A firm that rents out automation needs a six-axis industrial robot arm riding on a floor track. Its customers are machine shops and foundries that load heavy castings into machines on both sides of an aisle. Each unit works two shifts among chips, dust and coolant splash, then moves to another site. Operators change often, and programs do run joints into the ends of their travel. Such a hit should spoil a piece that can be replaced on site, not the main structure. The load must stay up when power fails. Dropped chips must not land on running surfaces. Customers also lay their own air and signal lines along the track and need a guarded way for them.

The firm keeps its own control cabinets. They connect by two size 24 B plugs, one for power and one for signals.

| Target or limit | Value |
|---|---|
| Payload | 165 kg, centred up to 200 mm in front of the tool flange |
| Level reach, swing axis to tool flange | at least 2.3 m |
| Track length | 15 m |
| Carriage travel | at least 12 m |
| Travel speed | at least 1.8 m/s |
| Swing | a full turn |
| Repeatability at the flange | ±0.3 mm |
| Tool face | ISO 9409-1-125-6-M10 |
| Floor width of the fixed track | at most 1.6 m |
| Longest rigid piece in transport | 3.5 m |
| Heaviest single lift | 1.5 t |
| Floor unevenness to take up | 10 mm |
| Customer's guarded line way | at least 7.5 m |
| Supply | three-phase 400 V, 15 kW |
| Volume | 200 a year |

The designer's answer:

**What 165 kg asks of each joint**

I start at the tool and work back. The wrist centre stands 215 mm behind the flange, so the bend and roll axes see 165 × 9.81 × 0.415 = 670 N·m, plus a little for the wrist itself. Reducers of 1,000 N·m cover both. The flange reducer gives 500 N·m, enough for a load centred 0.3 m off its axis.

The forearm is 1,090 mm long and offset 225 mm from the elbow, which puts the wrist centre 1,113 mm from the elbow axis. The payload then asks 165 × 9.81 × 1.528 = 2,470 N·m. I estimate 1,130 more for forearm and wrist, so 3,600 N·m against a 3,700 N·m reducer. That is tight, and it decides where the wrist motors go. Three motors of 9.5 kg at the wrist would add about 310 N·m and overload the elbow. I put them behind the elbow and drive the wrist through three concentric shafts.

With the lower arm 1,025 mm long and leaning its full 76°, the payload asks 4,080 N·m of the shoulder. The links bring that to about 8,600 by estimate, nearly twice what a 4,500 N·m reducer bears. A counterweight would help, but the carriage would have to accelerate it too. I choose a spring balancer. Three nested springs pull 22.5 kN on a 228 mm crank, or 5,100 N·m at full lean. The worst remainder is about 4,100 N·m, near 30° of lean.

Swing, shoulder, elbow and track share one motor size: 35 N·m rated, 100 N·m peak. Through 153:1 and 141:1, shoulder and elbow reach 115 and 125°/s below 3,000 rpm. The swing drive lifts no weight and only turns about 2,400 kg·m² at full reach. Its rated 3,800 N·m gives 1.6 rad/s². Every motor has a brake. At the shoulder 50 × 153 = 7,650 N·m holds the load without power.

I use cycloidal reducers with their own main bearings at all six joints, so the castings need no seats for main bearings.

**Castings and the long shafts**

At 200 a year, sand casting suits the turret, lower arm, elbow housing, forearm and wrist. Welded boxes would need many fitted plates around the joint rings. Ductile iron bears the knocks. The process asks for even walls, rounded inside corners and stock where bores are machined. The lower arm is a box of about 206 × 234 mm with 15 mm walls. Even the shoulder's whole 8,600 N·m would bend its middle at only some 11 MPa, so stiffness sizes it. The forearm tube, 152 mm outside and 130 inside, sees about 16 MPa.

The innermost wrist shaft is long and thin. As a 20.6 mm tube with 3 mm walls on bearings 951 mm apart, it would whirl near 3,400 rpm and runs at 2,210 at most. Bevel pairs turn the drive round the bend axis, and lapped shims set their mesh. The spur gears are case-hardened 16MnCr5 with ground flanks.

**Fifteen metres in three-metre pieces**

The transport limit gives five bed sections of 3 m. Each is a welded frame of two 146 mm square tubes with 7.9 mm walls, on feet 750 mm apart. At full reach sideways, one rail carries about 27 kN. Taken as a point load midway between two feet of one section, that bends the tube 0.08 mm. At a joint the two tube ends overhang their last feet by 373 mm, and would sink about 0.25 mm under the same load. Rail and rack beds are milled after welding, since the welds pull the frame. Faced pads with 16 mm dowels bring the sections back into line at the next site. Levelling screws lift the feet off their floor pads. With 13 mm of lift the M16 foot screws still hold by 16 mm of thread.

For the drive, a 50 mm ball screw clamped over 13.5 m would whirl near 75 rpm. A belt that long stretches. A ground helical rack does neither. A 57-tooth pinion behind a 16:1 gearbox turns the motor at 2,530 rpm for 2 m/s. The rated 4.2 kN moves the 2 t of carriage, arm and load at 2.1 m/s². Two jack screws close the mesh to 0.05 mm of backlash.

Bellows over the rails would use up part of the stroke and collect chips. I cover the bed with a folded steel deck whose edges hang down outside the rails. The carriage must then reach round those edges, so eight hairpin-shaped iron saddles join the rail blocks to the 50.6 mm carriage plate, with about 6 mm of air or more round the sheet.

**When a program runs past the end**

Two hydraulic buffers at each end of the track take 6 kJ together. The carriage brings ½ × 2,000 × 2² = 4 kJ, and the drive's full 11 kN over 100 mm, should the controller's limit fail, would add 1.1.

A full turn leaves no room for a fixed swing stop. A lug on the turret tips a dog against a steel tube on the base. At peak torque the tube sees about 51 kN, or 98 MPa; at full speed it should fold and be renewed. The elbow meets a 48 mm steel pin at 9,200 / 0.175 = 53 kN, and the pin can be pulled. The shoulder stop is a padded wedge, dowelled and screwed to the turret.

**Cables**

The chain is anchored near mid-travel, which halves its length. Its 100 mm bend radius is 7.7 times the thickest cable. The arm's harness rises through a tube of 70 mm bore in the swing axis, where it can twist, and crosses the elbow in a conduit. No cable enters the wrist. A folded duct beside the chain tray carries the customer's lines, and its last 250 mm is closed off round the two sockets.

**Assembly and service**

The bed is doweled together first. Rails, blocks, saddles, deck covers and carriage plate follow, then drive, tray and chain. Base, swing reducer and turret go on as one unit. After them come the lower arm, the balancer (closed under a press), the elbow, the forearm and the wrist. The wrist's side case comes off with its shafts and mitre gears. Grease and oil plugs can be reached from outside, and paired pin seats restore each joint's zero.

**Check against the brief**

- Payload at 200 mm: not shown yet. On estimated masses the joint torques stay within the reducers' ratings, with only 100 N·m spare at the elbow. A forearm and wrist a tenth heavier than I estimate would use that up, so both must be weighed. At 250 mm about 20 remain. The tilting ratings of the reducers' own bearings are still to be confirmed. Hard cycles at full reach draw on peak torque, so motor heating is to be tested.
- Reach: met, 2,635 mm at the shoulder's 76° limit.
- Track length and travel: met, 15 m of bed and 13.5 m of travel. The chain tray overhangs one end by 0.4 m.
- Speed: met, 2 m/s. The gearbox is rated at 600 N·m and the motor's peak could put 1,600 on it, so the controller holds that motor to 37 N·m, or 592 at the gearbox. The 2.1 m/s² takes only the rated 35. In an emergency stop the motor's brake can still put 800 on the gearbox, for which a peak rating is to be confirmed.
- Swing: met, 360°.
- Repeatability: to be tested.
- Tool face and cabinet plugs: met, six M10 on a 125 mm circle with a 160 mm register, and two 24 B sockets, for power and signals.
- Floor width: met, 1,405 mm. The travelling connector box reaches about 48 mm further out on the free side, and the plugs on it further still.
- Transport: met, 3 m pieces. Rails and racks bridge the bed joints, so those lengths must be unscrewed and realigned at every move. I accept that for a smooth running surface.
- Lift: met by estimate, 0.9 t a section and 1.16 t for the arm. Carriage and arm must be lifted separately. A section hangs from four lugs on the inner faces of its beams, as lugs outside would stand in the way of the rack and pinion on one of them. The deck cover comes off first, as it must for the rails' screws.
- Floor: met at the bed's feet, with 13 mm for the 10 asked, but not yet at the chain tray. Its bearers have no levelling of their own, so each still needs 13 mm of steel shims, held by its floor screw and long enough to reach under the whole tray.
- Line way: met, about 8.7 m, with 7.6 m between the outermost openings. The duct's mouth faces the travelling chain bracket, which passes 11 mm away and could catch a line that stood above the tray wall's top at 115 mm. A steel strip inside the mouth closes it above that wall, and comes off by four screws a length. The lines go in and out by two rubber-edged openings of 300 × 60 mm in the outer wall of each length.
- Supply: 400 V met; 15 kW to be tested. All seven motors at rated power would give 29.5 kW and draw more, so the controller is set to slow the cycle where the supply would pass 15 kW.
- Load held without power: met by the brakes. The shoulder's 7,650 N·m faces 4,100, the elbow's 50 × 141 = 7,050 faces 3,600, and the bend's 10 × 2 × 81 = 1,620 faces 670.
- Dust and coolant: open. The connector box has a gasket and the joints have seals, but motors, sockets and switches need a protection class specified, then a splash test.
- Hits at the ends: buffers met by calculation; elbow to be tested. At 130°/s and full reach the swing brings ½ × 2,400 × 2.27² = 6.2 kJ, and what its tube absorbs over 60 mm of free length must be worked out before that is tested too. At the far end the saddles reach the end of the deck after 83 mm of the 100 mm stroke. They would strike steel caps there, so rubber flaps close the rails' ends and give way. The near end is still open and needs the same two. Missed at the shoulder, whose stop bears peak torque but cannot absorb a full-speed hit. Missed at the wrist's bend too: it has no stop, so a program that runs well past ±125° drives casting against casting. The shoulder's wedge needs a renewable crush tube on each side, sized for a full-speed hit, which may use some of the 335 mm of spare reach. The bend needs a renewable stop pin, still to be sized and placed. Roll and flange have nothing to hit.
- Chips: missed in one place. The deck covers the rails. Its lengths stand 4 mm apart, so steel strips welded under the covers close the gaps over the rails. The rack's teeth stand 9 mm outside its edge, so an aluminium strip glued to each rack roofs them under the saddles, with holes for the rack's screws. But the tray and glide decks that the cable chain runs on are open above. Roofing the tray would take a new chain bracket and move the tray out from under the track drive, which uses most of the 195 mm of spare floor width: would the buyer accept sweeping it instead?

Two more weak spots remain. The saddles' hairpin shape rolls the rail blocks under load. I estimate 4,100 km of block life with the arm always at full reach sideways, and two-shift use may reach that early. I need the buyer's daily travel to settle it; too much would mean larger blocks. The elbow conduit bends to about 94 mm where I would like 135, so its loop must be laid wider and then given a flexing test.

The model that follows has no tray shims, near-end flaps, shoulder tubes, bend pin, tray roof or wider conduit loop yet. Next:

1. Size and draw the shoulder tubes and bend pin, and check the swing tube, which hold up release.
2. Get the buyer's daily travel and answer on sweeping the tray, which hold it up as well: a no means moving the tray outward and drawing its roof and a new chain bracket.
3. Order the tray's shims and the near end's flaps, which hold it up too.
4. Lay the elbow conduit's loop wider, then flex it.

design.py (build123d, millimetres) builds the pieces and their assembly, and ends with product, the parts list, where each made piece names the folder of its shop programs. Its other words: bodies: what moves as one, the first standing still; joins: how the copies of a body hold; joints: a tree, each at 0 in the pose drawn; stops: copies that meet at the end of a range; loops: pins that close a linkage; couples: gears, screws, belts and cables; followers: pushed along until they touch; springs: their two ends; order: each copy with the way it comes from, and how far; show: about six seconds of the product at work; stands: false if it is held, hung or bolted down; mounted: what a wall, door or bench holds; pushed: stays until it is moved on; yearly: how many are made in a year; spec: the ratings, loads, sizes and flows of such a product; drives: what moves each axis; tools: tool points with their payload; harnesses: wires and cables with their ends, holds and runs, cut to length; tolerances: datums, sizes and fits that matter, by piece. Part 1 of 6:

FILE: design.py
"""Six-axis industrial robot arm, 165 kg payload, on a 15 m floor track."""
from collections import defaultdict
from contextlib import contextmanager
from functools import cache
from math import acos, asin, atan, atan2, cos, degrees, hypot, pi, radians, sin, sqrt, tan
from typing import NamedTuple

from build123d import *


# ---------------------------------------------------------------- features
# A sketch across an axis has the other two coordinates in turn: X (y, z), Y (x, z), Z (x, y).
CUT, KEEP = Mode.SUBTRACT, Mode.INTERSECT
CENTRE = ((0, 0),)
LEAD_IN, REAMER_ROOM = 0.8, 1.5
# Metric screws by size: pitch, clearance hole, counterbore, ISO 4762 head
METRIC = {3: (0.5, 3.4, 6.5, 5.5, 2.5), 4: (0.7, 4.5, 8, 7, 3), 5: (0.8, 5.5, 10, 8.5, 4), 6: (1, 6.6, 11, 10, 5), 8: (1.25, 9, 15, 13, 6),
          10: (1.5, 11, 18, 16, 8), 12: (1.75, 13.5, 20, 18, 10), 16: (2, 17.5, 26, 24, 14), 20: (2.5, 22, 33, 30, 17), 24: (3, 26, 40, 36, 19)}
# DIN 6885 keys by shaft: width, height above the shaft. The hollow shafts take shallow keys.
KEYS = {15: (5, 2), 19: (6, 2.5), 30: (5, 3), 35: (10, 3), 50: (5, 2)}
TWIN_KEYED, KEY_SIZE, KEY_LENGTH, KEY_ROOM = (15, 30, 50), 5, 16, 0.3


class Hole(NamedTuple):
    """Round cuts that go in from the face at level, which looks along way."""
    kind: str  # drill, sink (flat bottom), cone (countersunk), ream, tap, bore (with a lead-in), seat (bored, too deep for a lead-in)
    way: str
    level: float
    spots: tuple
    d: float
    depth: float
    above: float = 0  # metal that stands over the level
    core: float = 0  # the opening that a bore starts from, or the hole under a cone
    pitch: float = 0  # a fine thread


def sign(way):
    return -1 if way[0] == "-" else 1


def back(way):
    return "+-"[sign(way) > 0] + way[-1]


def point(way, level, spot=(0, 0)):
    u, v = spot
    return Vector({"X": (level, u, v), "Y": (u, level, v), "Z": (u, v, level)}[way[-1]])


def toward(way):
    return point(way, sign(way))


def on(way, level, spot=(0, 0), turn=0):
    """A place whose z looks along way, and whose x lies at the angle turn in the sketch across it."""
    return Location(Plane(point(way, level, spot), x_dir=point(way, 0, polar(1, turn)), z_dir=toward(way)))


def across(axis, level):
    return {"X": Plane.YZ.offset(level), "Y": Plane.XZ.offset(-level), "Z": Plane.XY.offset(level)}[axis]


def polar(radius, angle, centre=(0, 0)):
    return centre[0] + radius * cos(radians(angle)), centre[1] + radius * sin(radians(angle))


def circle_of(count, d, first=0, centre=(0, 0)):
    return tuple(polar(d / 2, first + 360 * k / count, centre) for k in range(count))


def swung(spots, angle, centre=(0, 0)):
    """Spots given along and across a line that leaves centre at angle."""
    return tuple(polar(side, angle + 90, polar(out, angle, centre)) for out, side in spots)


def grid(us, vs):
    return tuple((u, v) for u in us for v in vs)


def row(first, pitch, count):
    return tuple(first + pitch * k for k in range(count))


def both(value, middle=0):
    return middle - value, middle + value


def oblong(u0, u1, v0, v1, radius=0):
    return [(u0, v0, radius), (u1, v0, radius), (u1, v1, radius), (u0, v1, radius)]


def clipped(u0, u1, v0, v1, c):
    return [(u0 + c, v0), (u1 - c, v0), (u1, v0 + c), (u1, v1 - c), (u1 - c, v1), (u0 + c, v1), (u0, v1 - c), (u0, v0 + c)]


def mirrored(half):
    """An outline from its half on the +u side."""
    return [*half, *((-c[0], *c[1:]) for c in reversed(half))]


def sector(inner, outer, half, angle, centre):
    return [polar(r, angle + side, centre) for r, side in ((inner, -half), (outer, -half), (outer, half), (inner, half))]


def blend(corner, radius, ways=(1, 1)):
    """The section of a fillet in an inside corner whose faces run on along ways."""
    return [(corner[0] + ways[0] * u, corner[1] + ways[1] * v, radius * (u == v == 0)) for u, v in ((0, 0), (radius + 1, 0), (radius + 1, -1), (-1, -1), (-1, radius + 1), (0, radius + 1))]


def outline(plane, corners):
    """A sketch through corners (u, v) or (u, v, radius)."""
    if sum(a[0] * b[1] - a[1] * b[0] for a, b in zip(corners, [*corners[1:], corners[0]])) < 0:
        corners = corners[::-1]
    with BuildSketch(plane) as sketch:
        Polygon(*[c[:2] for c in corners], align=None)
        for u, v, radius in (c for c in corners if len(c) > 2 and c[2]):
            fillet(sketch.vertices().sort_by_distance((u, v, 0))[0], radius)
    return sketch.sketch


def prism(axis, start, end, corners, mode=Mode.ADD):
    return extrude(outline(across(axis, start), corners), end - start, dir=toward(axis), mode=mode)


def disc(axis, start, end, d, spots=CENTRE, mode=Mode.ADD):
    with BuildSketch(across(axis, start)) as sketch:
        with Locations(*spots):
            Circle(d / 2)
    return extrude(sketch.sketch, end - start, dir=toward(axis), mode=mode)


def spun(axis, profile, spot=(0, 0), mode=Mode.ADD):
    """A profile of (diameter, level) revolved about the axis through spot."""
    origin, radial = point(axis, 0, spot), point(axis, 0, (1, 0))
    plane = Plane(origin, x_dir=radial, z_dir=radial.cross(toward(axis)))
    return revolve(outline(plane, [(c[0] / 2, *c[1:]) for c in profile]), Axis(origin, toward(axis)), mode=mode)


def sleeve(bore, d, start, end, c=0.0):
    """The profile of a ring, its edges chamfered by c."""
    return [(2 * r, z) for r, z in clipped(bore / 2, d / 2, start, end, c)] if c else oblong(bore, d, start, end)


def steps(sizes, level, way=1):
    """The corners of steps (diameter, length) that follow each other from level."""
    corners = []
    for d, length in sizes:
        corners += [(d, level), (d, level := level + way * length)]
    return corners


def pattern(tool, places, mode=CUT):
    add([place * tool for place in places], mode=mode)


def pitch_of(hole):
    return hole.pitch or METRIC[hole.d][0]


def tap_drill(hole):
    """Diameter and depth of the hole under a thread."""
    return round(hole.d - pitch_of(hole) + 0.01, 1), hole.depth + 2 * pitch_of(hole)


def drill(holes):
    for hole in holes:
        side = [(hole.d, hole.above), (hole.d, -hole.depth)]
        if hole.kind == "bore":
            side = [(hole.d + 2 * LEAD_IN, 0), (hole.d, -LEAD_IN), side[1]]
        if hole.kind == "cone":
            side = [side[0], (hole.core, (hole.core - hole.d) / 2), (hole.core, -hole.depth)]
        if hole.kind == "tap":
            core, depth = tap_drill(hole)
            side += [(core, -hole.depth), (core, -depth)]
        if hole.kind == "ream":
            side[1] = hole.d, -hole.depth - REAMER_ROOM
        tool = spun("Z", [(0, side[0][1]), *side, (0, side[-1][1] - 0.3 * hole.d * (hole.kind == "ream"))], mode=Mode.PRIVATE)
        pattern(tool, [on(hole.way, hole.level, spot) for spot in hole.spots])


def keyway(shaft, start, end):
    width, rise = KEYS[shaft]
    roof = shaft / 2 + rise + KEY_ROOM
    prism("Z", start, end, oblong(-roof if shaft in TWIN_KEYED else 0, roof, *both(width / 2)), CUT)


def key_floor(shaft):
    return shaft / 2 + KEYS[shaft][1] - KEY_SIZE


def key_seats(shaft, levels):
    for side in (1, -1):
        with BuildSketch(across("X", side * key_floor(shaft))) as sketch:
            with Locations(*[(0, z) for z in levels]):
                SlotCenterToCenter(KEY_LENGTH + KEY_ROOM, KEY_SIZE, rotation=90)
        extrude(sketch.sketch, side * KEY_SIZE, mode=CUT)


class Screws(NamedTuple):
    """A set of screws through the joint face at level; their heads lie toward way, grip from that face and sink deep."""
    d: int
    length: int
    way: str
    level: float
    spots: tuple
    grip: float
    sink: float = 0
    through: float = 0  # the thickness of a piece that is tapped right through
    flush: bool = False  # countersunk, ISO 10642

    @property
    def seat(self):
        return self.level + sign(self.way) * self.grip

    @property
    def holes(self):
        if self.flush:
            return [Hole("cone", self.way, self.seat, self.spots, 2.24 * self.d, self.grip, core=METRIC[self.d][1])]
        top = self.seat + sign(self.way) * self.sink
        sunk = [Hole("sink", self.way, top, self.spots, METRIC[self.d][2], self.sink)] if self.sink else []
        return [*sunk, Hole("drill", self.way, self.seat, self.spots, METRIC[self.d][1], self.grip)]

    @property
    def taps(self):
        return [Hole("tap", self.way, self.level, self.spots, self.d, self.through or round(self.length - self.grip + 1.5 * METRIC[self.d][0] + 0.5))]


def threads(holes):
    return [{"male": False, "d": h.d, "pitch": pitch_of(h), "from": point(h.way, h.level, s), "to": point(h.way, h.level - sign(h.way) * h.depth, s)}
            for h in holes if h.kind == "tap" for s in h.spots]


class Fold(NamedTuple):
    """Sheet folded along axis. line is one face of it; the metal lies to the left of that line."""
    axis: str
    start: float
    end: float
    thickness: float
    line: tuple

    @property
    def radius(self):
        return round(1.3 * self.thickness, 1)

    @property
    def headings(self):
        return [atan2(b[1] - a[1], b[0] - a[0]) for a, b in zip(self.line, self.line[1:])]

    @property
    def bends(self):
        return [(b - a + pi) % (2 * pi) - pi for a, b in zip(self.headings, self.headings[1:])]


def fold(sheet):
    near, far = [], []
    for corner, heading, bend in zip(sheet.line, [sheet.headings[0], *sheet.headings], [0, *sheet.bends, 0]):
        radii = (sheet.radius + sheet.thickness, sheet.radius)[::1 if bend > 0 else -1] if bend else (0, 0)
        near.append((*corner, radii[0]))
        far.append((*polar(sheet.thickness / cos(bend / 2), degrees(heading + bend / 2) + 90, corner), radii[1]))
    prism(sheet.axis, sheet.start, sheet.end, near + far[::-1])


class Gear(NamedTuple):
    module: float
    teeth: int
    width: float
    helix: float = 0

    @property
    def radius(self):
        return self.module * self.teeth / cos(radians(self.helix)) / 2

    @property
    def tip(self):
        return 2 * (self.radius + self.module)

    @property
    def backlash(self):
        return 0.06 * self.module


def flank(gear):
    """Radius and half angle of a 20 degree involute tooth, from its root to its tip."""
    pressure = atan(tan(radians(20)) / cos(radians(gear.helix)))
    base, root = gear.radius * cos(pressure), gear.radius - 1.25 * gear.module
    half = pi / 2 / gear.teeth - gear.backlash / 2 / gear.radius + tan(pressure) - pressure
    radii = [root, *(gear.radius + k * gear.module for k in (-0.8, -0.4, 0, 0.5, 1))]
    return [(r, degrees(half - tan(a := acos(min(base / r, 1))) + a)) for r in radii]


def gear_sketch(gear):
    side, step = flank(gear), 360 / gear.teeth
    edges = []
    for middle in row(0, step, gear.teeth):
        rise, fall = [polar(r, middle - a) for r, a in side], [polar(r, middle + a) for r, a in side[::-1]]
        edges += [Edge.make_spline(rise), Edge.make_line(rise[-1], fall[0]), Edge.make_spline(fall), Edge.make_line(fall[-1], polar(side[0][0], middle + step - side[0][1]))]
    with BuildSketch() as sketch:
        make_face(edges)
    return sketch.sketch


# ---------------------------------------------------------------- axes
SHOULDER = (312, 670)  # out from the swing axis, up from the base's underside
LOWER_ARM, ELBOW_OFFSET, FOREARM, WRIST_TO_FLANGE = 1025, 225, 1090, 215
HEADING, LEAN, DIP, ROLL, BEND = -130, 34.5, 62, -43.5, 111
TRAVEL = (-750, 12750)
SWING_RANGE, BASE_TURN = (-180, 180), 90
LEAN_RANGE = (-60, 76)  # from upright
FOLD_RANGE = (-152, 160)  # from the straight arm
BEND_RANGE, ROLL_RANGE = (-125, 125), (-360, 360)
FOLD = 90 + DIP - LEAN
PAYLOAD = 165  # with its centre 250 off the flange at most, which asks 3,680 N m of the elbow


# ---------------------------------------------------------------- servo motors: flange face on z = 0, shaft up
class Motor(NamedTuple):
    square: float
    flange: float
    length: float
    corner: tuple  # one fluted corner of the housing
    cap: tuple  # foot, top, height
    pilot: float
    bolt_circle: float
    screw: int
    shaft: float
    shaft_length: float
    rotor: float
    socket_y: float
    sockets: tuple  # (diameter, level) of the power and the encoder socket
    centre: tuple  # thread and depth of the DIN 332 hole in the shaft's end
    washer: tuple  # diameter and thickness of the end washer that draws a pinion against the shaft's collar


LARGE = Motor(174, 19, 325, ((87, 50), (80, 58), (58, 58), (58, 80), (50, 87)), (96, 72, 49), 114.3, 200, 12, 35, 79, 92, 0, ((26, -110), (16, -170)), (12, 28), (48, 6.35))
SMALL = Motor(110, 14, 260, ((55, 35), (52, 38), (38, 38), (38, 52), (35, 55)), (58, 46, 38), 95, 130, 8, 19, 55, 56, -21, ((20, -205), (16, -240)), (6, 17), (30, 3.04))
SOCKET_HEIGHT, MOTOR_SPIGOT, MOTOR_CORD = 14, 4, 2.5  # an O-ring under each motor's spigot is squeezed to 2
MOTOR_BALLS, MOTOR_BEARINGS, MOTOR_COLLAR = (40, 12), (-24, -200), 2 * MOTOR_SPIGOT
RUNNING = 0.1  # play on the diameter between the fixed and the moving part of a bought unit
PILOT_PLAY, REDUCER_PLAY = 0.04, 0.1


def motor_screws(way, level, centre=(0, 0)):
    return Screws(12, 35, way, level, circle_of(4, LARGE.bolt_circle, 45, centre), LARGE.flange)


# ---------------------------------------------------------------- bed: x across, y from a section's near end
SECTION, SECTIONS, BED_START = 3000, 5, -1500
SAWN = both(SECTION / 2 - 2, SECTION / 2)  # the sawn ends of two sections stay apart
PAD_THICK, FOOT_THICK, BEAM, BEAM_WALL, BEAM_CORNER = 31.75, 38.1, 146.05, 7.94, 16  # the nearest inch stock
BEAM_X, FOOT_X, PAD_X, FOOT_WIDE = 285, (181, 465), (317, 465), 180
FOOT_YS = row(375, 750, 4)
BEAM_LOW = PAD_THICK + FOOT_THICK
BEAM_TOP, BEAM_Z, BEAM_SIDE = BEAM_LOW + BEAM, BEAM_LOW + BEAM / 2, BEAM_X + BEAM / 2
CROSS_HALF = BEAM_X - BEAM / 2
FOOT_SCREW = Screws(16, 50, "+Z", PAD_THICK, ((425, -27),), 21, FOOT_THICK - 21, PAD_THICK)
LEVELLER, LEVELLER_LENGTH = (425, 27), 35
FLOOR_ANCHORS = Screws(16, 120, "+Z", 0, grid([437], both(63)), 14, PAD_THICK - 14)  # the site's own, set through the foot clear of the rack
FOOT_HOLES = [*FOOT_SCREW.holes, Hole("tap", "+Z", BEAM_LOW, (LEVELLER,), 20, FOOT_THICK), Hole("sink", "+Z", BEAM_LOW, FLOOR_ANCHORS.spots, METRIC[16][2], FOOT_THICK)]
PAD_HOLES = [*FOOT_SCREW.taps, *FLOOR_ANCHORS.holes]
RIB_THICK, CAP_THICK = 12.7, 3.04
# The beds of the rails and of the rack are milled into the welded section, each with a shoulder that they are pushed against
SEAT_X, SEAT_BAR, DATUM = 282, (146.05, 22.225), 3
SEAT_TOP, SEAT_THICK, RAIL_BED_WIDE = BEAM_TOP + SEAT_BAR[1], SEAT_BAR[1] - DATUM, 46
RAIL_X, RAIL_Z = 313, BEAM_TOP + SEAT_THICK
RAIL_HALF = ((22.5, 0), (22.5, 12), (16, 18), (16, 23), (22.5, 29), (22.5, 35), (19.5, 38))  # size 45 profile rail
RAIL_EDGE, RAIL_STAGGER, RAIL_CUT = RAIL_X + RAIL_HALF[0][0], 700, 5  # the rails bridge the sections' joints; one rail a side is cut in two for the ends
RAIL_SCREWS = Screws(12, 35, "+Z", RAIL_Z, grid([RAIL_X], row(30, 105, 29)), 21, 17, SEAT_THICK)
SEAT_SCREWS = RAIL_SCREWS._replace(spots=tuple(sorted((x, (y + RAIL_STAGGER) % SECTION) for x, y in RAIL_SCREWS.spots)))
BLOCK_WIDE, BLOCK_STEEL, BLOCK_LONG, BLOCK_GAP, BLOCK_TOP = 86, 129, 171, 9, RAIL_Z + 60
CHANNEL_X, CHANNEL_FLANGE, CHANNEL_HIGH, CHANNEL_WALL = 215, 47.625, 101.6, 6.35
DECK_Z = SEAT_TOP + CHANNEL_HIGH
DECK = Fold("Y", *SAWN, 3.04, ((-391, 240), (-391, DECK_Z), (391, DECK_Z), (391, 240)))
DECK_SCREWS = Screws(6, 10, "+Z", DECK_Z, grid(both(238), row(150, 900, 4)), DECK.thickness, 0, CHANNEL_WALL)
CHANNEL_HOLES = DECK_SCREWS._replace(spots=DECK_SCREWS.spots[4:]).taps
PROP, DECK_BAR, PROP_WALL = (76.2, 38.1), (50.8, 38.1), 4
PROP_TOP, END_CAP = DECK_Z - DECK_BAR[1], (297, 184)
DECK_STRIP = (264, 386, SECTION - 20, SECTION + 20)  # closes the gap between two deck covers from below, over a rail
HELIX = degrees(acos(0.3 * pi))  # 19 degrees 31 minutes 42 seconds: 75 teeth of module 4 to the metre
TRACK_GEAR, FELT_GEAR = Gear(4, 57, 39, HELIX), Gear(4, 18, 39, HELIX)
RACK_LONG, RACK_TEETH, RACK_SIZE, RACK_BACK, RACK_Z = 1000, 75, 39, -364.5, 149
RACK_LINE = RACK_BACK - RACK_SIZE + TRACK_GEAR.module
RACK_START, RACKS = BED_START + 750, 14  # the racks bridge the joints too
RACK_SEAT = (31.75, 25.4)
RACK_SEAT_LOW = RACK_Z + DATUM - RACK_SEAT[1]
RACK_SCREWS = Screws(8, 45, "+Z", RACK_Z, grid([RACK_BACK - 12], row(62.5, 125, 24)), 30, 9, RACK_Z - RACK_SEAT_LOW)
RACK_OWN_SCREWS = RACK_SCREWS._replace(spots=RACK_SCREWS.spots[:8])
# A strip on each rack roofs its teeth. It is rebated over the pinion, and keeps 6 from the saddles
RACK_TOP, RACK_COVER_THICK = RACK_Z + RACK_SIZE, 6.35
RACK_COVER = ((RACK_BACK, RACK_TOP), (RACK_BACK - 26.5, RACK_TOP), (RACK_BACK - 26.5, RACK_TOP + 2.5), (RACK_BACK - 44.45, RACK_TOP + 2.5),
              (RACK_BACK - 44.45, RACK_TOP + RACK_COVER_THICK), (RACK_BACK, RACK_TOP + RACK_COVER_THICK))
GUSSET = ((BEAM_SIDE, BEAM_LOW), (434, BEAM_LOW), (434, BEAM_LOW + 4), (392, RACK_SEAT_LOW), (BEAM_SIDE, RACK_SEAT_LOW))
LUG, LUG_EYE, LUG_YS = ((BEAM_SIDE, 88), (408, 88), (408, 186, 26), (BEAM_SIDE, 186)), (387, 158), both(750, SECTION / 2)
CAP_VENTS = grid([0], both(40))
POST_X, POST_WIDE, POST_THICK, POST_Z, POST_HEEL = 162, 60.325, 76.2, (115, 416), 55
POST_SCREWS = Screws(12, 30, "+Y", 0, grid(both(POST_X), (143, 180)), BEAM_WALL)
# Sections meet on two pads an end. These are faced to length, drilled and reamed after welding, in the set-up that mills the beds, and a dowel in each lines the beds up
SPLICE_BAR, SPLICE_THICK, SPLICE_Z, SPLICE_DOWEL, SPLICE_DOWEL_Z = (76.2, 22.225), 19, (92, 196), (16, 32), 112
SPLICE = POST_SCREWS._replace(length=70, grip=SPLICE_THICK + BEAM_WALL)
SPLICE_HOLES = [Hole("drill", "-Y", 0, tuple((0, z) for _, z in SPLICE.spots[:2]), 14, SPLICE_THICK), Hole("ream", "-Y", 0, ((0, SPLICE_DOWEL_Z),), SPLICE_DOWEL[0], SPLICE_THICK)]
CROSS_HOLES = [Hole("drill", "+Y", BEAM, SPLICE.spots, 32, BEAM_WALL), Hole("drill", "-Y", 0, SPLICE.spots, 14, BEAM_WALL)]
# A pair of hydraulic buffers takes 6 kJ; 2 t at 2 m/s bring 4 kJ, and the drive's peak force 1.1 kJ more
BUFFER, BUFFER_Z = (50, 320, 20, 30), 390  # diameter, length, stud, its length
BUFFER_STROKE, BUFFER_GAP, PLUNGER = 100, 20, (25, 42, 18)  # the gap is left at the end of travel; rod, button, its height
POST_TIE = (50.8, 76)  # a block on top of the cross member holds the post, with 82 kN at the buffer's 37
TIE_SCREW = Screws(20, 110, "+Y", 0, ((0, BEAM_TOP + POST_TIE[0] / 2),), POST_TIE[1])
POST_HOLES = [*TIE_SCREW.taps, *POST_SCREWS._replace(spots=SPLICE_HOLES[0].spots).taps, Hole("tap", "+Y", 0, ((0, BUFFER_Z),), BUFFER[2], BUFFER[3] + 3)]
CHOCK, CHOCK_Z = (19.05, 38.1), (103, 183)

# ---------------------------------------------------------------- carriage: the product's own coordinates
PLATE_HALF, PLATE_END, PLATE_CORNER, PLATE_TOP = 465, 650, 19, 415
PLATE_LOW = PLATE_TOP - 50.6  # ground from 2 inch plate
NOTCH_WIDE, NOTCH_END = 70, TRAVEL[0] - BED_START - BUFFER[1] - BUFFER_GAP  # the buffers reach into the plate
# Four long blocks a side, by the turn that brings the right side there; the drive stands between the last two on the left
SADDLE_YS, SADDLE_LONG = {0: (-545, -215, 115, 545), 180: (-545, -255, 35, 545)}, 200
OVER_DECK = 349  # all that travels keeps 6 from the welded and folded parts of the bed
SADDLE_ROOF, SADDLE_LIP = 330, OVER_DECK
SADDLE = ((268, BLOCK_TOP), (357, BLOCK_TOP), (357, BLOCK_TOP + 4), (363, BLOCK_TOP + 4), (363, 201, 3), (426, 201, 3), (426, PLATE_LOW), (324, PLATE_LOW),
          (324, SADDLE_LIP), (400, SADDLE_LIP, 4), (400, 228, 7), (385, 228, 7), (385, SADDLE_ROOF, 4), (268, SADDLE_ROOF, 3))
BLOCK_SCREWS = Screws(10, 35, "+Z", BLOCK_TOP, grid(both(30, RAIL_X), both(40)), 21, PLATE_LOW - BLOCK_TOP - 21)  # size 45 long narrow block: M10 on 60 x 80
SADDLE_SCREWS = Screws(12, 70, "+Z", PLATE_LOW, grid([413], (-75, 0, 75)), PLATE_TOP - PLATE_LOW, flush=True)
LIP_SCREWS = SADDLE_SCREWS._replace(length=65, spots=grid([340], (-80, 0, 80)), through=PLATE_LOW - SADDLE_LIP)
# Each block has a grease cartridge, whose bracket leads the grease into the block's end port
OILER_SCREWS = Screws(6, 20, "+Y", SADDLE_LONG / 2, grid(both(36, RAIL_X), [321]), 12)
OILER, OILER_SIZE, END_OILER_SIZE, OILER_HIGH = (241, 292), (26, 110), (30, 84), 312
BLOCK_PORTS = [Hole("drill", way, sign(way) * BLOCK_LONG / 2, ((RAIL_X, BLOCK_TOP - 10),), 6, 8) for way in ("+Y", "-Y")]
OILER_TAPS = [*OILER_SCREWS.taps, *OILER_SCREWS._replace(way="-Y", level=-SADDLE_LONG / 2).taps]
SADDLE_HOLES = [*BLOCK_SCREWS.holes, *SADDLE_SCREWS.taps, *LIP_SCREWS.taps, *OILER_TAPS]
PLATE_SCREWS = [screws._replace(spots=tuple((side * x, y + at) for side, ys in zip((1, -1), SADDLE_YS.values()) for at in ys for x, y in screws.spots))
                for screws in (SADDLE_SCREWS, LIP_SCREWS)]
DRIVE, FELT = (RACK_LINE - TRACK_GEAR.radius, 340), (RACK_LINE - FELT_GEAR.radius, 185)
DRIVE_PLATE, DRIVE_LOW = (-666, -326, 85), PLATE_LOW - 19.05
DRIVE_TONGUE, DRIVE_RELIEF = (-432, 141, 439), -401  # the tongue lies between two saddles, and is milled thinner over the deck cover
# The drive plate floats 2 each way on its screws. Two jack screws draw it into mesh, to 0.05 of backlash, and take the teeth's push
WASHER, DRIVE_FLOAT = (13, 24, 2.5), 16
DRIVE_SCREWS = Screws(12, 65, "+Z", PLATE_LOW, grid((-409, -345), (165, 290, 415)), PLATE_TOP - PLATE_LOW + WASHER[2], 0, PLATE_LOW - DRIVE_LOW)
JACK, JACK_X, JACK_YS = (25.4, 38), -PLATE_HALF - 6, (112, 460)
JACK_SCREWS = Screws(10, 50, "-X", -PLATE_HALF, grid(JACK_YS, [PLATE_LOW + JACK[0] / 2]), JACK[0] - PLATE_HALF - JACK_X)
JACK_HOLES = JACK_SCREWS._replace(level=JACK_X, spots=((0, JACK_SCREWS.spots[0][1]),), grip=JACK[0]).holes
GEARBOX_D, GEARBOX_LOW, GEARBOX_TOP, GEARBOX_HUB, GEARBOX_RATIO = 160, 222, 402, (100, 50), 16
GEARBOX_SCREWS = Screws(12, 35, "-Z", PLATE_LOW, circle_of(4, LARGE.bolt_circle, 45), PLATE_LOW - DRIVE_LOW)
TRACK_MOTOR_SCREWS = motor_screws("+Z", GEARBOX_TOP)
PINION_SCREWS = Screws(10, 55, "-Z", TRACK_GEAR.width, circle_of(8, 80), TRACK_GEAR.width)
GUARD_LOW, GUARD_YS = 127, (125, 474)
GUARD = Fold("X", DRIVE_PLATE[0], -410, 3.04, ((GUARD_YS[1] + 32, DRIVE_LOW), (GUARD_YS[1], DRIVE_LOW), (GUARD_YS[1], GUARD_LOW + 3),
                                               (GUARD_YS[0], GUARD_LOW + 3), (GUARD_YS[0], DRIVE_LOW), (GUARD_YS[0] - 32, DRIVE_LOW)))
GUARD_CUT = ((-410, 182), (-484, 254), (-510, 254), (-510, PLATE_LOW), (-410, PLATE_LOW))
GUARD_SCREWS = Screws(6, 12, "-Z", DRIVE_LOW, grid((-645, -535), (GUARD_YS[0] - 20, GUARD_YS[1] + 20)), GUARD.thickness)
PUMP, PUMP_D, PUMP_HIGH, PUMP_SOCKET = (-301, 353), 110, (244, 282), 90
OIL_INLET, OIL_OUTLET, OIL_FITTING, OIL_HOLE = 280, 140, 30, (-520, FELT[1])
PUMP_SCREWS = Screws(8, 25, "+Z", 0, circle_of(2, 136), 12)
PEG, PEG_D, PEG_LONG, PEG_LOW = (0, -560), 16, 60, OVER_DECK
DECK_MARK = (40, 3, PEG[1] - BED_START)  # the peg stands over this slit in the first deck cover at the track's zero

# ---------------------------------------------------------------- energy chain, tray and duct
BEARER_THICK, BEARER_YS = 4.76, both(1025, SECTION / 2)
BEARER = Fold("Y", -30, 30, BEARER_THICK, ((-798, 0), (-BEAM_SIDE - BEAM_LOW, 0), (-BEAM_SIDE, BEAM_LOW), (-BEAM_SIDE, 118)))
CHAIN_X, CHAIN_WIDE, CHAIN_HIGH, CHAIN_PITCH, CHAIN_RADIUS = -626, 234, 58, 67, 100
TRAY_X, TRAY_TOP, TRAY_START = both(CHAIN_WIDE / 2 + 5.5, CHAIN_X), 115, BED_START - 400  # the walls leave the chain 5 of side play
BEARER_SCREWS = Screws(8, 12, "-X", -BEAM_SIDE, grid([(y + TRAY_START - BED_START) for y in BEARER_YS], [102]), BEARER_THICK, 0, BEAM_WALL)
BEARER_HOLES = [Hole("drill", "+Z", BEARER_THICK, ((-470, 0),), 9, BEARER_THICK), *BEARER_SCREWS._replace(spots=((0, BEARER_SCREWS.spots[0][1]),)).holes]
TRAY = Fold("Y", 1, SECTION - 1, 3.04, ((TRAY_X[0], TRAY_TOP), (TRAY_X[0], BEARER_THICK), (TRAY_X[1], BEARER_THICK), (TRAY_X[1], TRAY_TOP)))
TRAY_FLOOR, TRAY_WINDOW = BEARER_THICK + TRAY.thickness, (2280, 2580, 16, 76)
# At the end of the near buffers' stroke 155 of the upper run are still straight
CHAIN_ANCHOR, CHAIN_BEND, CHAIN_HEAD = 6235, -1390, -800
CHAIN_LEVELS, CHAIN_SIDE, TIE_BAR = row(TRAY_FLOOR, 2 * CHAIN_RADIUS, 2), 16, (12, 45, 5, 9)
GLIDE_TOP, GLIDES = TRAY_FLOOR + CHAIN_HIGH, 2
ANCHOR, ANCHOR_THICK, CHAIN_SCREW_XS = ((115, 0), (115, 50), (97, 50), (97, 5, 10)), 15.88, both(107, CHAIN_X)  # half of its outline
ANCHOR_SCREWS = Screws(6, 30, "+Y", CHAIN_ANCHOR, grid(CHAIN_SCREW_XS, (22, 44)), ANCHOR_THICK)
GLIDE_X = both(CHAIN_WIDE / 2 - 2, CHAIN_X)
GLIDE = Fold("Y", *SAWN, 2.66, ((GLIDE_X[1], TRAY_FLOOR), (GLIDE_X[1], GLIDE_TOP), (GLIDE_X[0], GLIDE_TOP), (GLIDE_X[0], TRAY_FLOOR)))
# A ramp carries the upper run from the lower run's end to the first deck. Its legs taper, so that its near edge lies under the chain's way.
# It lies between the anchors and that deck, and lifts out for the cables, which pass under it
RAMP_END, RAMP_DROP, RAMP_NOTCH = TRAY_START + (SECTIONS - GLIDES) * SECTION, 4, (70, 130)
RAMP = GLIDE._replace(start=CHAIN_ANCHOR + 28 - RAMP_END, end=0)
DUCT_X, DUCT_TOP, DUCTS = (-938, -758), 281, 3
DUCT = Fold("Y", 1, SECTION - 1, 3.04, ((DUCT_X[1], DUCT_TOP), (DUCT_X[0], DUCT_TOP), (DUCT_X[0], BEARER_THICK), (DUCT_X[1], BEARER_THICK)))
DUCT_END = TRAY_START + DUCTS * SECTION - DUCT.start
DUCT_WINDOW_YS = (-1860, 0)  # from the tray's window: the customer's lines pass the duct's outer wall by two like it
# A strip closes the duct's mouth over the tray's wall, and comes off for laying lines
MOUTH_STRIP = Fold("Y", 1, SECTION - 1, 4.76, ((DUCT_X[1], TRAY_TOP + 3), (DUCT_X[1], DUCT_TOP - DUCT.thickness), (DUCT_X[1] - 40, DUCT_TOP - DUCT.thickness)))
MOUTH_SCREWS = Screws(5, 8, "+Z", DUCT_TOP - DUCT.thickness, grid([DUCT_X[1] - 26], row(100, 850, 4)), DUCT.thickness, 0, MOUTH_STRIP.thickness)
DUCT_SOCKETS, PANEL_THICK, RING_TERMINAL = grid([-848], (90, 190)), 7.94, 1
PANEL_EARTH = Screws(6, 8, "-Y", 0, ((-890, 140),), RING_TERMINAL, 0, PANEL_THICK)
# A welded wall and bulkhead close the duct's end round the sockets; the cables leave by two sealing glands
GASKET, GASKET_SET = 2, 1.6  # flat gaskets as cut, and as squeezed
TERMINAL_LONG, TERMINAL_WALL, TERMINAL_HOLE, TERMINAL_RIM = 250, row(-776, 6.35, 2), (-215, -35, 135, 240), 20
TERMINAL_SCREWS = Screws(5, 12, "+X", TERMINAL_WALL[1], grid(row(-225, 100, 3), (125, 250)), CAP_THICK + GASKET_SET, 0, TERMINAL_WALL[1] - TERMINAL_WALL[0])
GLANDS, GLAND_HOLE = {"Power gland": (34, (-830, 60)), "Signal gland": (26, (-870, 140))}, 50
TROUGH_X, TROUGH_LOW, TROUGH_Y = both(121, CHAIN_X), 171, (CHAIN_HEAD - 85, -480)
TROUGH = Fold("Y", *TROUGH_Y, 3.04, ((TROUGH_X[0], TROUGH_LOW + 40), (TROUGH_X[0], TROUGH_LOW), (TROUGH_X[1], TROUGH_LOW), (TROUGH_X[1], PLATE_TOP)))
TROUGH_FLOOR = TROUGH_LOW + TROUGH.thickness
HOOD = Fold("X", *TROUGH_X, 2.66, ((CHAIN_HEAD + 3, 260), (CHAIN_HEAD + 158, PLATE_TOP), (TROUGH_Y[1], PLATE_TOP)))
HANGER = Fold("Y", -630, TROUGH_Y[1], 4.76, ((TROUGH_X[1], 190), (-PLATE_HALF, 190), (-PLATE_HALF, PLATE_TOP - 4), (TROUGH_X[1], PLATE_TOP - 4)))
HANGER_SCREWS = Screws(8, 20, "-X", -PLATE_HALF, grid(row(-605, 50, 3), [385]), HANGER.thickness)
DRIVER_HOLES = [Hole("drill", "+X", TROUGH_X[1], HANGER_SCREWS.spots, 16, TROUGH_X[1] - TROUGH_X[0])]  # to the hanger's screws
HEAD_SCREWS = Screws(6, 16, "-Z", TROUGH_FLOOR, grid(CHAIN_SCREW_XS, row(CHAIN_HEAD - 60, 40, 2)), TROUGH.thickness)
SWITCHES, SWITCH_LOW, SWITCH_LONG = grid([-490], (-555, -515)), 124, 80  # overtravel switches of 8 mm reach, set 4 over the cam by thread and lock nut
CAM, CAM_LONG, CAM_TOP = (22.225, 31.75), 140, 120  # both switches stay over a cam to the end of the buffers' stroke
CAM_YS = (SWITCHES[0][1] + TRAVEL[0] - 10 - CAM_LONG / 2, SWITCHES[1][1] + TRAVEL[1] + 10 + CAM_LONG / 2)
SOCKET_BODY, SOCKET_FLANGE, SOCKET_HIGH, SOCKET_PITCH = (102, 32), (140, 43), 29, (130, 32)
SOCKETS = ("Panel socket", "Signal socket")


class Clamp(NamedTuple):
    """A cable clamp on the face at level."""
    bore: float
    way: str
    level: float
    spot: tuple
    turn: float

    @property
    def place(self):
        return on(self.way, self.level, self.spot, self.turn)

    @property
    def screws(self):
        *_, pitch, grip = CLAMPS[self.bore]
        return Screws(6, grip + 9, self.way, self.level, circle_of(2, pitch, self.turn + 90, self.spot), grip)


# DIN 3015 clamps of groups 5, 4 and 3, each a little under its bundle: length, width, height, screw pitch, grip.
CHAIN_BUNDLE, TRACK_BUNDLE, ARM_BUNDLE, ELBOW_BUNDLE = 42, 38, 29, 23
CLAMPS = dict.fromkeys((CHAIN_BUNDLE, TRACK_BUNDLE), (30, 71, 58, 52, 51)) | {ARM_BUNDLE: (30, 59, 42, 40, 36), ELBOW_BUNDLE: (30, 50, 36, 33, 31)}
CONDUIT = 38.3  # its holders catch in the corrugations, and an insert grips the wires
CLAMPS[CONDUIT] = (30, 64, 46, 50, 41)
DRIVE_CLAMP = Clamp(CHAIN_BUNDLE, "+Z", PLATE_LOW, (-590, 135), 90)
PLATE_CLAMPS = (Clamp(TRACK_BUNDLE, "+Z", PLATE_TOP, (-90, 560), 0), Clamp(TRACK_BUNDLE, "+Z", PLATE_TOP, (340, 420), -55))

# ---------------------------------------------------------------- base and turret: x toward the shoulder, y to the arm's left, z from the base's underside
BASE_HALF, BASE_CORNER, BASE_FLANGE, BASE_SIDE, BASE_TOP, BASE_WALL = 348, 25, 20, 225, 217, 16
BASE_RING, BASE_RING_TOP, BASE_WELL, WELL_FLOOR, SWING_FACE = 447, 238, 427, (150, 184), 180
BASE_SCREWS = Screws(20, 50, "+Z", 0, (*grid(both(260), both(256)), *grid(both(150), (-300, 256))), 18, 2)
BASE_DOWELS, BASE_DOWEL = ((-205, -290), (205, 290)), (12, 36)
SWING_OUTPUT = Screws(16, 55, "-Z", SWING_FACE, circle_of(12, 260, 15), 28, 2)
TUBE_BORE, TUBE_D, TUBE_FLANGE, TUBE_TOP = 70, 80, 120, 388  # cable tube
TUBE_SEAT, TUBE_CORD, TUBE_GROOVE = WELL_FLOOR[0] + 2, 5, (TUBE_D + 8, 6.5)  # the groove lies in the reducer's output, and the base closes it
LINER = ((TUBE_BORE - 8, -14), (TUBE_BORE - 1, -14), (TUBE_BORE + 0.1, -12), (TUBE_BORE + 0.1, 0), (TUBE_D + 6, 0), (TUBE_D + 6, 8),
         (TUBE_D, 8), (TUBE_BORE, 6), (TUBE_BORE - 6, 2), (TUBE_BORE - 8, -3))  # a bell mouth for each end of the tube
HAND_HOLE, HATCH_RIM = (-85, 85, 45, 140), 20  # for threading the harness
HATCH_SCREWS = Screws(6, 12, "-X", -BASE_HALF, grid(both(HAND_HOLE[1] + HATCH_RIM / 2), HAND_HOLE[2:]), 3.04)
# The swing stop: a lug on the turret tips a dog over onto a steel tube on a cheek of the base, 1 degree past each end of the range.
SWING_LUG = (270, 30, 244)  # outer radius, half width, underside
DOG_PIVOT, DOG_LONG, DOG_WIDE, DOG_THICK, DOG_TILT, DOG_PIN_D = (0, 57), 222, 64, 38.1, 20, 25
DOG_FACE, DOG_BOSS = -BASE_SIDE - 8, (70, 44)
CRUSH_TUBE, CRUSH_ARM, CRUSH_SOCKET = (38.1, 5, 64), 150, 4  # diameter, wall, length; out from the pivot; depth in the cheek
SWING_PAD = (6, 10)  # a rubber plug in the tube's mouth: head, stem
CHEEK_FACE = DOG_WIDE / 2 + SWING_PAD[0] + CRUSH_TUBE[2] - CRUSH_SOCKET
CHEEK = (*swung(grid(both(36, CRUSH_ARM), [-CHEEK_FACE]), 90 - DOG_TILT, DOG_PIVOT), (238, 204, 10), (238, 90, 10), (165, 90, 20))
DOG = oblong(-DOG_WIDE / 2, DOG_LONG + DOG_WIDE / 2, *both(DOG_WIDE / 2), DOG_WIDE / 2 - 1)
DOG_HOLES = [Hole("ream", "+Z", DOG_THICK, CENTRE, DOG_PIN_D, DOG_THICK)]
DOG_PIN = ((0, -DOG_BOSS[1]), (DOG_PIN_D - 2, -DOG_BOSS[1]), (DOG_PIN_D - 0.05, 1 - DOG_BOSS[1]), (DOG_PIN_D - 0.05, DOG_THICK + 0.5), (38, DOG_THICK + 0.5),
           (38, DOG_THICK + 6), (36, DOG_THICK + 7), (0, DOG_THICK + 7))
DOG_PIN_SCREW = Screws(12, 30, "-Z", -DOG_BOSS[1], CENTRE, LARGE.washer[1])
TUBE_SCREWS = Screws(6, 20, "-Z", TUBE_SEAT, circle_of(4, 102, 45), 8)
CABLE_TUBE = ((TUBE_BORE + 8, TUBE_SCREWS.seat), (TUBE_FLANGE, TUBE_SCREWS.seat), (TUBE_FLANGE, TUBE_SEAT), (TUBE_D - PILOT_PLAY, TUBE_SEAT),
              (TUBE_D - PILOT_PLAY, TUBE_TOP - 4), (TUBE_D - 3, TUBE_TOP), (TUBE_BORE + 3, TUBE_TOP), (TUBE_BORE, TUBE_TOP - 3), (TUBE_BORE, TUBE_SCREWS.seat + 4))
BOX_HALF, BOX_Y, BOX_TOP, BOX_WALL, LID_THICK = 250, (283, 460), 250, 8, 3.04
TUNNEL, TUNNEL_D, TUNNEL_WIDE = (0, 90), 76, 110
BOX_STEP, BOX_SEAM = BASE_HALF + 3, (4, 1.5)  # the box steps down past the base's flange, with a seam up each side
BOX_SCREWS = Screws(8, 25, "+Y", BOX_Y[0], grid(both(42), both(48, TUNNEL[1])), BOX_WALL)
LID_LOW, BOX_MOUTH, BOX_DRAIN = BOX_TOP + GASKET_SET, oblong(*both(BOX_HALF - 20), BOX_Y[0] + 20, BOX_Y[1] - 20, 8), (-225, 435)
LID_TOP = LID_LOW + LID_THICK
LID_SCREWS = Screws(5, 12, "+Z", BOX_TOP, (*grid(row(-240, 96, 6), (BOX_Y[0] + 10, BOX_Y[1] - 10)), (-240, sum(BOX_Y) / 2)), LID_TOP - BOX_TOP)
BATTERY_RING = (30, 2.5)  # an O-ring in the pack's foot seals the hole for its lead
BATTERY, BATTERY_SIZE = (205, 368), (64, 128, 34)
SEAL_WASHERS, SEAL_WASHER_THICK = {3: (3.1, 7.5), 4: (4.1, 9)}, 1  # under the screws that pass the lid inside its gasket
BATTERY_SCREWS = Screws(4, 12, "-Z", LID_TOP, grid([BATTERY[0]], both(45, BATTERY[1])), LID_THICK + SEAL_WASHER_THICK)
BLANK, BLANK_HOLE, BLANK_HEX = (-53, 372), 75, 110
BOX_SOCKETS = grid((325, 415), [135])
BOX_EARTH = Screws(6, 8, "+X", BOX_WALL - BOX_HALF, ((370, 210),), RING_TERMINAL, 0, BOX_WALL)
BOX_CLAMP = Clamp(ARM_BUNDLE, "+Z", TUNNEL[1] - CLAMPS[ARM_BUNDLE][2] / 2, (0, 312), 90)
BOARD, BOARD_SIZE, BOARD_HOLES, STANDOFF = (110, 400), (80, 50, 1.6), grid(both(35), both(20)), 12
NECK_D, NECK_LOW, TABLE_D, TABLE_Z, TURRET_TOP, TURRET_ROOM = 437, 241, 546, (323, 350), 384, (357, 360)
SWING_CASE = Screws(12, 60, "-Z", NECK_LOW, circle_of(16, 392, 11.25), 41)
SWING_WHEEL_GEAR, SWING_PINION_GEAR, SWING_GEAR_Z = Gear(2, 106, 25), Gear(2, 30, 27), 305
SWING_MOTOR = (0, SWING_WHEEL_GEAR.radius + SWING_PINION_GEAR.radius)
PEDESTAL_D, PEDESTAL_HALF, PEDESTAL_Z, PEDESTAL_BORE = 160, 92, (429, 463), 104
SWING_MOTOR_SCREWS = motor_screws("+Z", PEDESTAL_Z[1], SWING_MOTOR)
SWING_STEADY = (348, 372)  # the seat of the bearing that carries the swing pinion
WHEEL_SCREWS = Screws(8, 30, "+Z", 0, circle_of(6, 125), 16, 9)
WHEEL_BORE = 100
UPRIGHT_Y, UPRIGHT_D, SHOULDER_RING, MOTOR_PAD = (-31, 48), 310, (-92, -60), 2
UPRIGHT = ((111, TABLE_Z[1]), (272, TABLE_Z[1]), (370, 459), (440, 550, 200), (462, 633), (312, 720), (159, 690), (147, 584))
TURRET_LUGS = (((120, -84), (196, -106), (200, -120), (152, -178), (87, -178), (70, -140)), ((80, 110), (135, 178), (94, 212), (50, 130)),
               ((-130, -100), (-298, -118), (-298, 38), (-150, 110), (-120, 90)))
LUG_Y = (-86, -54)
# The shoulder stop is a padded wedge on a foot, which a lug of the arm meets 2 degrees past each end of the range.
STOP_ANGLE, STOP_BAR, STOP_THICK, STOP_PAD = 189, 50.8, 31.75, (42, 30, 25)
STOP_FOOT, STOP_WEDGE = (191, 286), ((162, 23), (219, 60), (286, 60))  # out from the shoulder's axis, and across
STOP_SCREWS = Screws(16, 90, "+Z", 0, (*grid([222], both(31)), *grid([266], both(40))), STOP_BAR + STOP_THICK - 18, 18, LUG_Y[1] - LUG_Y[0])
STOP_DOWELS, STOP_DOWEL = grid((208, 268), [0]), (20, 60)
STOP_FOOT_HOLES = [*STOP_SCREWS._replace(grip=STOP_BAR, sink=0).holes, Hole("ream", "+Z", STOP_BAR, STOP_DOWELS, STOP_DOWEL[0] + 0.03, STOP_BAR)]
STOP_HOLES = STOP_SCREWS._replace(level=STOP_BAR, grip=STOP_SCREWS.grip - STOP_BAR).holes
STOP_TAPS = STOP_SCREWS._replace(way="-Y", level=LUG_Y[0], spots=swung(STOP_SCREWS.spots, STOP_ANGLE, SHOULDER)).taps
CRADLE_Z, CRADLE_EDGE = (369, 403), -95
# The upright is a closed box, whose core comes out by one round hole
UPRIGHT_CORE, UPRIGHT_WALL, CORE_HOLE = ((140, 390, 20), (276, 390, 20), (345, 468, 12), (244, 474, 100), (162, 532, 12)), 22, (45, (205, 440))
FOOT_FILLET, UPRIGHT_FACE = 8, UPRIGHT_Y[1] - MOTOR_PAD  # a casting has no sharp inside corner
FOOT_BLENDS = ((UPRIGHT_FACE, TURRET_TOP, 119, 211), (UPRIGHT_FACE, TABLE_Z[1], 210, 267), (LUG_Y[0], CRADLE_Z[0] - 3, 190, 255))  # y, level, from, to
CRADLE_SCREWS = Screws(16, 55, "+Z", CRADLE_Z[0], (*(polar(198, angle) for angle in (230, 246, 262, 278, 294)), *(polar(246, angle) for angle in (222, 238, 270, 286)),
                                                   (-60, -152), (85, -150)), 32, 2)
SEAL = (80, 100, 10)


class Reducer(NamedTuple):
    """A two-stage cycloidal reducer: the face that its case is screwed to lies on z = 0, the output looks up. The insides are."""
    flange: float
    thick: float
    pilot: float
    tail: float  # how far the pilot reaches under z = 0
    nose: float  # the top of the case
    output: float
    face: float
    bore: float
    ratio: float


SWING_UNIT = Reducer(420, 41, 365, 14, 54, 310, NECK_LOW - SWING_FACE, 130, 37)
SHOULDER_UNIT = Reducer(370, 42, 310, 18, 76, 270, 84, 56, 153)
ELBOW_UNIT = Reducer(295, 35, 246, 14, 72, 210, 80, 56, 141)
BEND_UNIT = Reducer(200, 26, 155, 11, 40.5, 130, 46, 24, 81)
FLANGE_UNIT = Reducer(180, 20, 140, 13, 21, 130, 25, 24, 51)
SWING_BACK, PILOT_DEPTH, CORD = 48, 4, 3
SHOULDER_CASE = Screws(12, 45, "-Y", SHOULDER_RING[0], circle_of(16, 340, 11.25, SHOULDER), 29, 13)
SHOULDER_MOTOR_SCREWS = motor_screws("+Y", UPRIGHT_Y[1], SHOULDER)
MAST = Fold("Y", -30, 30, 9.53, ((-135, TURRET_TOP), (-70, TURRET_TOP), (-70, 560), (-CLAMPS[ARM_BUNDLE][2] / 2, 620), (-CLAMPS[ARM_BUNDLE][2] / 2, 700)))  # holds the harness on the swing axis

# ---------------------------------------------------------------- balancer: z from the trunnions toward the crank
TRUNNION, BALANCER_Y, CRANK = (-380, SHOULDER[1]), -285, 228
CRADLE_FRONT, RIB_GAP, RIB_WIDE = 110, 152, 38
CRADLE_RIB = ((CRADLE_FRONT, CRADLE_Z[0]), (CRADLE_FRONT, 462, 50), (-352, 734), (-416, 734), (-445, 640, 52), (-330, CRADLE_Z[0]))
RIB_WINDOW = ((-130, 408, 14), (-130, 490, 14), (-335, 630, 25), (-275, 408, 25))
CAN_D, CAN_BORE, CAN_ENDS, CAN_HEAD, CAN_BOSS = 264, 244, (-250, 270), 25, (70, RIB_GAP - 2.5)
CAN_SCREWS = Screws(5, 25, "-Z", CAN_ENDS[0], circle_of(6, 256, 30), 14, 16)
CAN_COVER = ((0, -280), (236, -280), (270, -264), (270, CAN_ENDS[0]), (240, CAN_ENDS[0]), (240, -264), (228, -272), (0, -272))
PIN_D, PIN_BUSH = 30, (30.03, 34.03, 20)  # the bushes are lined with PTFE and run dry, on hardened and ground steel

PIN_SCREWS = Screws(6, 20, "+Z", 0, circle_of(4, 48, 45), 8)
TRUNNION_PIN = ((0, -58), (PIN_D - 2, -58), (PIN_D - 0.02, -57), (PIN_D - 0.02, 0), (63, 0), (63, 7), (61, 8), (0, 8))
EAR_GAP, EAR_THICK, EAR_RADIUS, BALL_WIDE = 20, 29, 42, 37
CRANK_PIN = ((0, -96), (PIN_D - 2, -96), (PIN_D - 0.02, -95), *TRUNNION_PIN[3:])
CRANK_AT = polar(CRANK, 180 - LEAN, SHOULDER)
STRUT = hypot(CRANK_AT[0] - TRUNNION[0], CRANK_AT[1] - TRUNNION[1])
STRUT_RISE = degrees(asin((CRANK_AT[1] - TRUNNION[1]) / STRUT))
ROD_D, ROD_LONG, EYE_NECK, ROD_BUSH = 50, 618, 72, (50.08, 55.03, 40)
EYE, EYE_STUD, JAM_NUT = (70, 25, 50.8), (30, 2, 44, 110), (46, 15)  # rod end ISO 12240-4 series K: eye, its width, ball; thread, pitch, from, to
ROD_FOOT = STRUT - EYE_NECK - ROD_LONG
PISTON_SCREW = Screws(20, 55, "-Z", 0, CENTRE, 20)
ROD_HOLES = [*PISTON_SCREW.taps, Hole("tap", "+Z", ROD_LONG, CENTRE, EYE_STUD[0], 42, pitch=EYE_STUD[1])]
SPRING_HEAD = CAN_ENDS[1] - CAN_HEAD


class Spring(NamedTuple):
    """A coil of peeled, hardened bar: ground at both ends, shot-peened and pre-set. Neighbours are wound of opposite hand, are greased, and guide each other."""
    outer: float
    wire: float
    coils: float
    free: float
    seat: float  # its step on the spring plate
    hand: str

    @property
    def bore(self):
        return self.outer - 2 * self.wire

    @property
    def fitted(self):
        return SPRING_HEAD - ROD_FOOT - self.seat


# Together 48 N/mm: 12.5 kN with the arm upright and 22.5 kN at full reach. Each works from 400 MPa to 625 at 60 degrees of lean, and to 725 at the most
SPRINGS = {"Outer spring": Spring(232, 21, 9, 770, -30, "right"), "Inner spring": Spring(182, 17, 11.5, 750, -25, "left"), "Core spring": Spring(140, 13, 15.5, 750, -20, "right")}
# Each step of the plate centres a spring, and its rim keeps 6 from the can's cast bore. Its screw is sunk in a hub, which leaves the springs 53 and more to solid.
PISTON_D, PISTON_BACK, PISTON_HUB = CAN_BORE - 12, -40, 70
PISTON_STEPS = steps([(spring.bore - 2, 5) for spring in SPRINGS.values()], SPRINGS["Outer spring"].seat)
PISTON = (*steps(zip(METRIC[PISTON_SCREW.d][1:3], (PISTON_SCREW.grip, -PISTON_BACK - PISTON_SCREW.grip)), 0, -1), (PISTON_D - 16, PISTON_BACK), (PISTON_D, PISTON_BACK + 4),
          (PISTON_D, PISTON_STEPS[0][1]), *PISTON_STEPS, (PISTON_HUB + 10, PISTON_STEPS[-1][1]), (PISTON_HUB, 5), (ROD_D + 2, 5), (ROD_D + RUNNING, 4), (ROD_D + RUNNING, 0))

# ---------------------------------------------------------------- lower arm: x from the shoulder to the elbow, z to its back
ARM_ROWS = ((0, -346, -180, 158), (110, -392, -180, 144), (215, -420, -183, 128), (380, -436, -210, 119), (560, -433, -227, 117),
            (740, -419, -232, 118), (880, -397, -232, 122), (LOWER_ARM, -366, -232, 126))  # x, far side, near side, half depth
BELLY, BELLY_PAD = -439, oblong(310, 570, -70, 70, 20)  # datum pad
ARM_EDGE, ARM_WALL, ARM_RIM, ARM_WEB = 15, 15, 24, 28
ARM_LOFTS = (ARM_ROWS[:3], ARM_ROWS[2:6], ARM_ROWS[5:])  # hub end, middle and head end, with a seam between them
HUB_D, HUB_FAR, HUB_PORT, HEAD_D, HEAD_FAR, HEAD_PORT = 324, -350, 250, 260, -372, 196
HUB_FACE = SHOULDER_RING[0] - SHOULDER_UNIT.face
ELBOW_RING = -150
HEAD_FACE = ELBOW_RING - ELBOW_UNIT.face
ELBOW_AT = (LOWER_ARM, 0)
SHOULDER_OUTPUT = Screws(16, 50, "-Y", HUB_FACE, circle_of(12, 215, 15), 26, 2)
ELBOW_OUTPUT = Screws(16, 50, "-Y", HEAD_FACE, circle_of(12, 162, 15, ELBOW_AT), 26, 2)
COVER_THICK, COVER_RIM, COVER_SINK, GROMMET = 3.04, 18, 4, (60, 70, 82)
HUB_COVER = Screws(6, 12, "-Y", HUB_FAR + COVER_SINK, circle_of(6, HUB_PORT + COVER_RIM), COVER_THICK)
HEAD_COVER = Screws(6, 12, "-Y", HEAD_FAR + COVER_SINK, circle_of(6, HEAD_PORT + COVER_RIM, 0, ELBOW_AT), COVER_THICK)
ARM_LUGS, ARM_LUG = (9, -25, 205), (159, 205, 30, -137)  # angles; inner and outer radius, half width, top
# The elbow stop: a steel pin in the housing meets a padded block on the arm 1 degree past each end of the range. The drive's peak torque (53 kN) bends it to 270 MPa.
# Hit at full speed it yields at 117 kN, takes the 1.3 kJ of forearm and payload in 11 mm, and is renewed with the pad
ELBOW_BLOCK, ELBOW_BLOCK_TOP, ELBOW_PAD = (128, 204, 8.4), -191, (54, 30, 20)  # inner and outer radius, half angle
ELBOW_PAD_START, BLOCK_BACKING = 140, (816, 910, 42)  # the arm's wall is thicker under the block: from, to, depth
ELBOW_PIN_D, ELBOW_PIN_RADIUS, ELBOW_PIN_HALF = 48, 175, 72
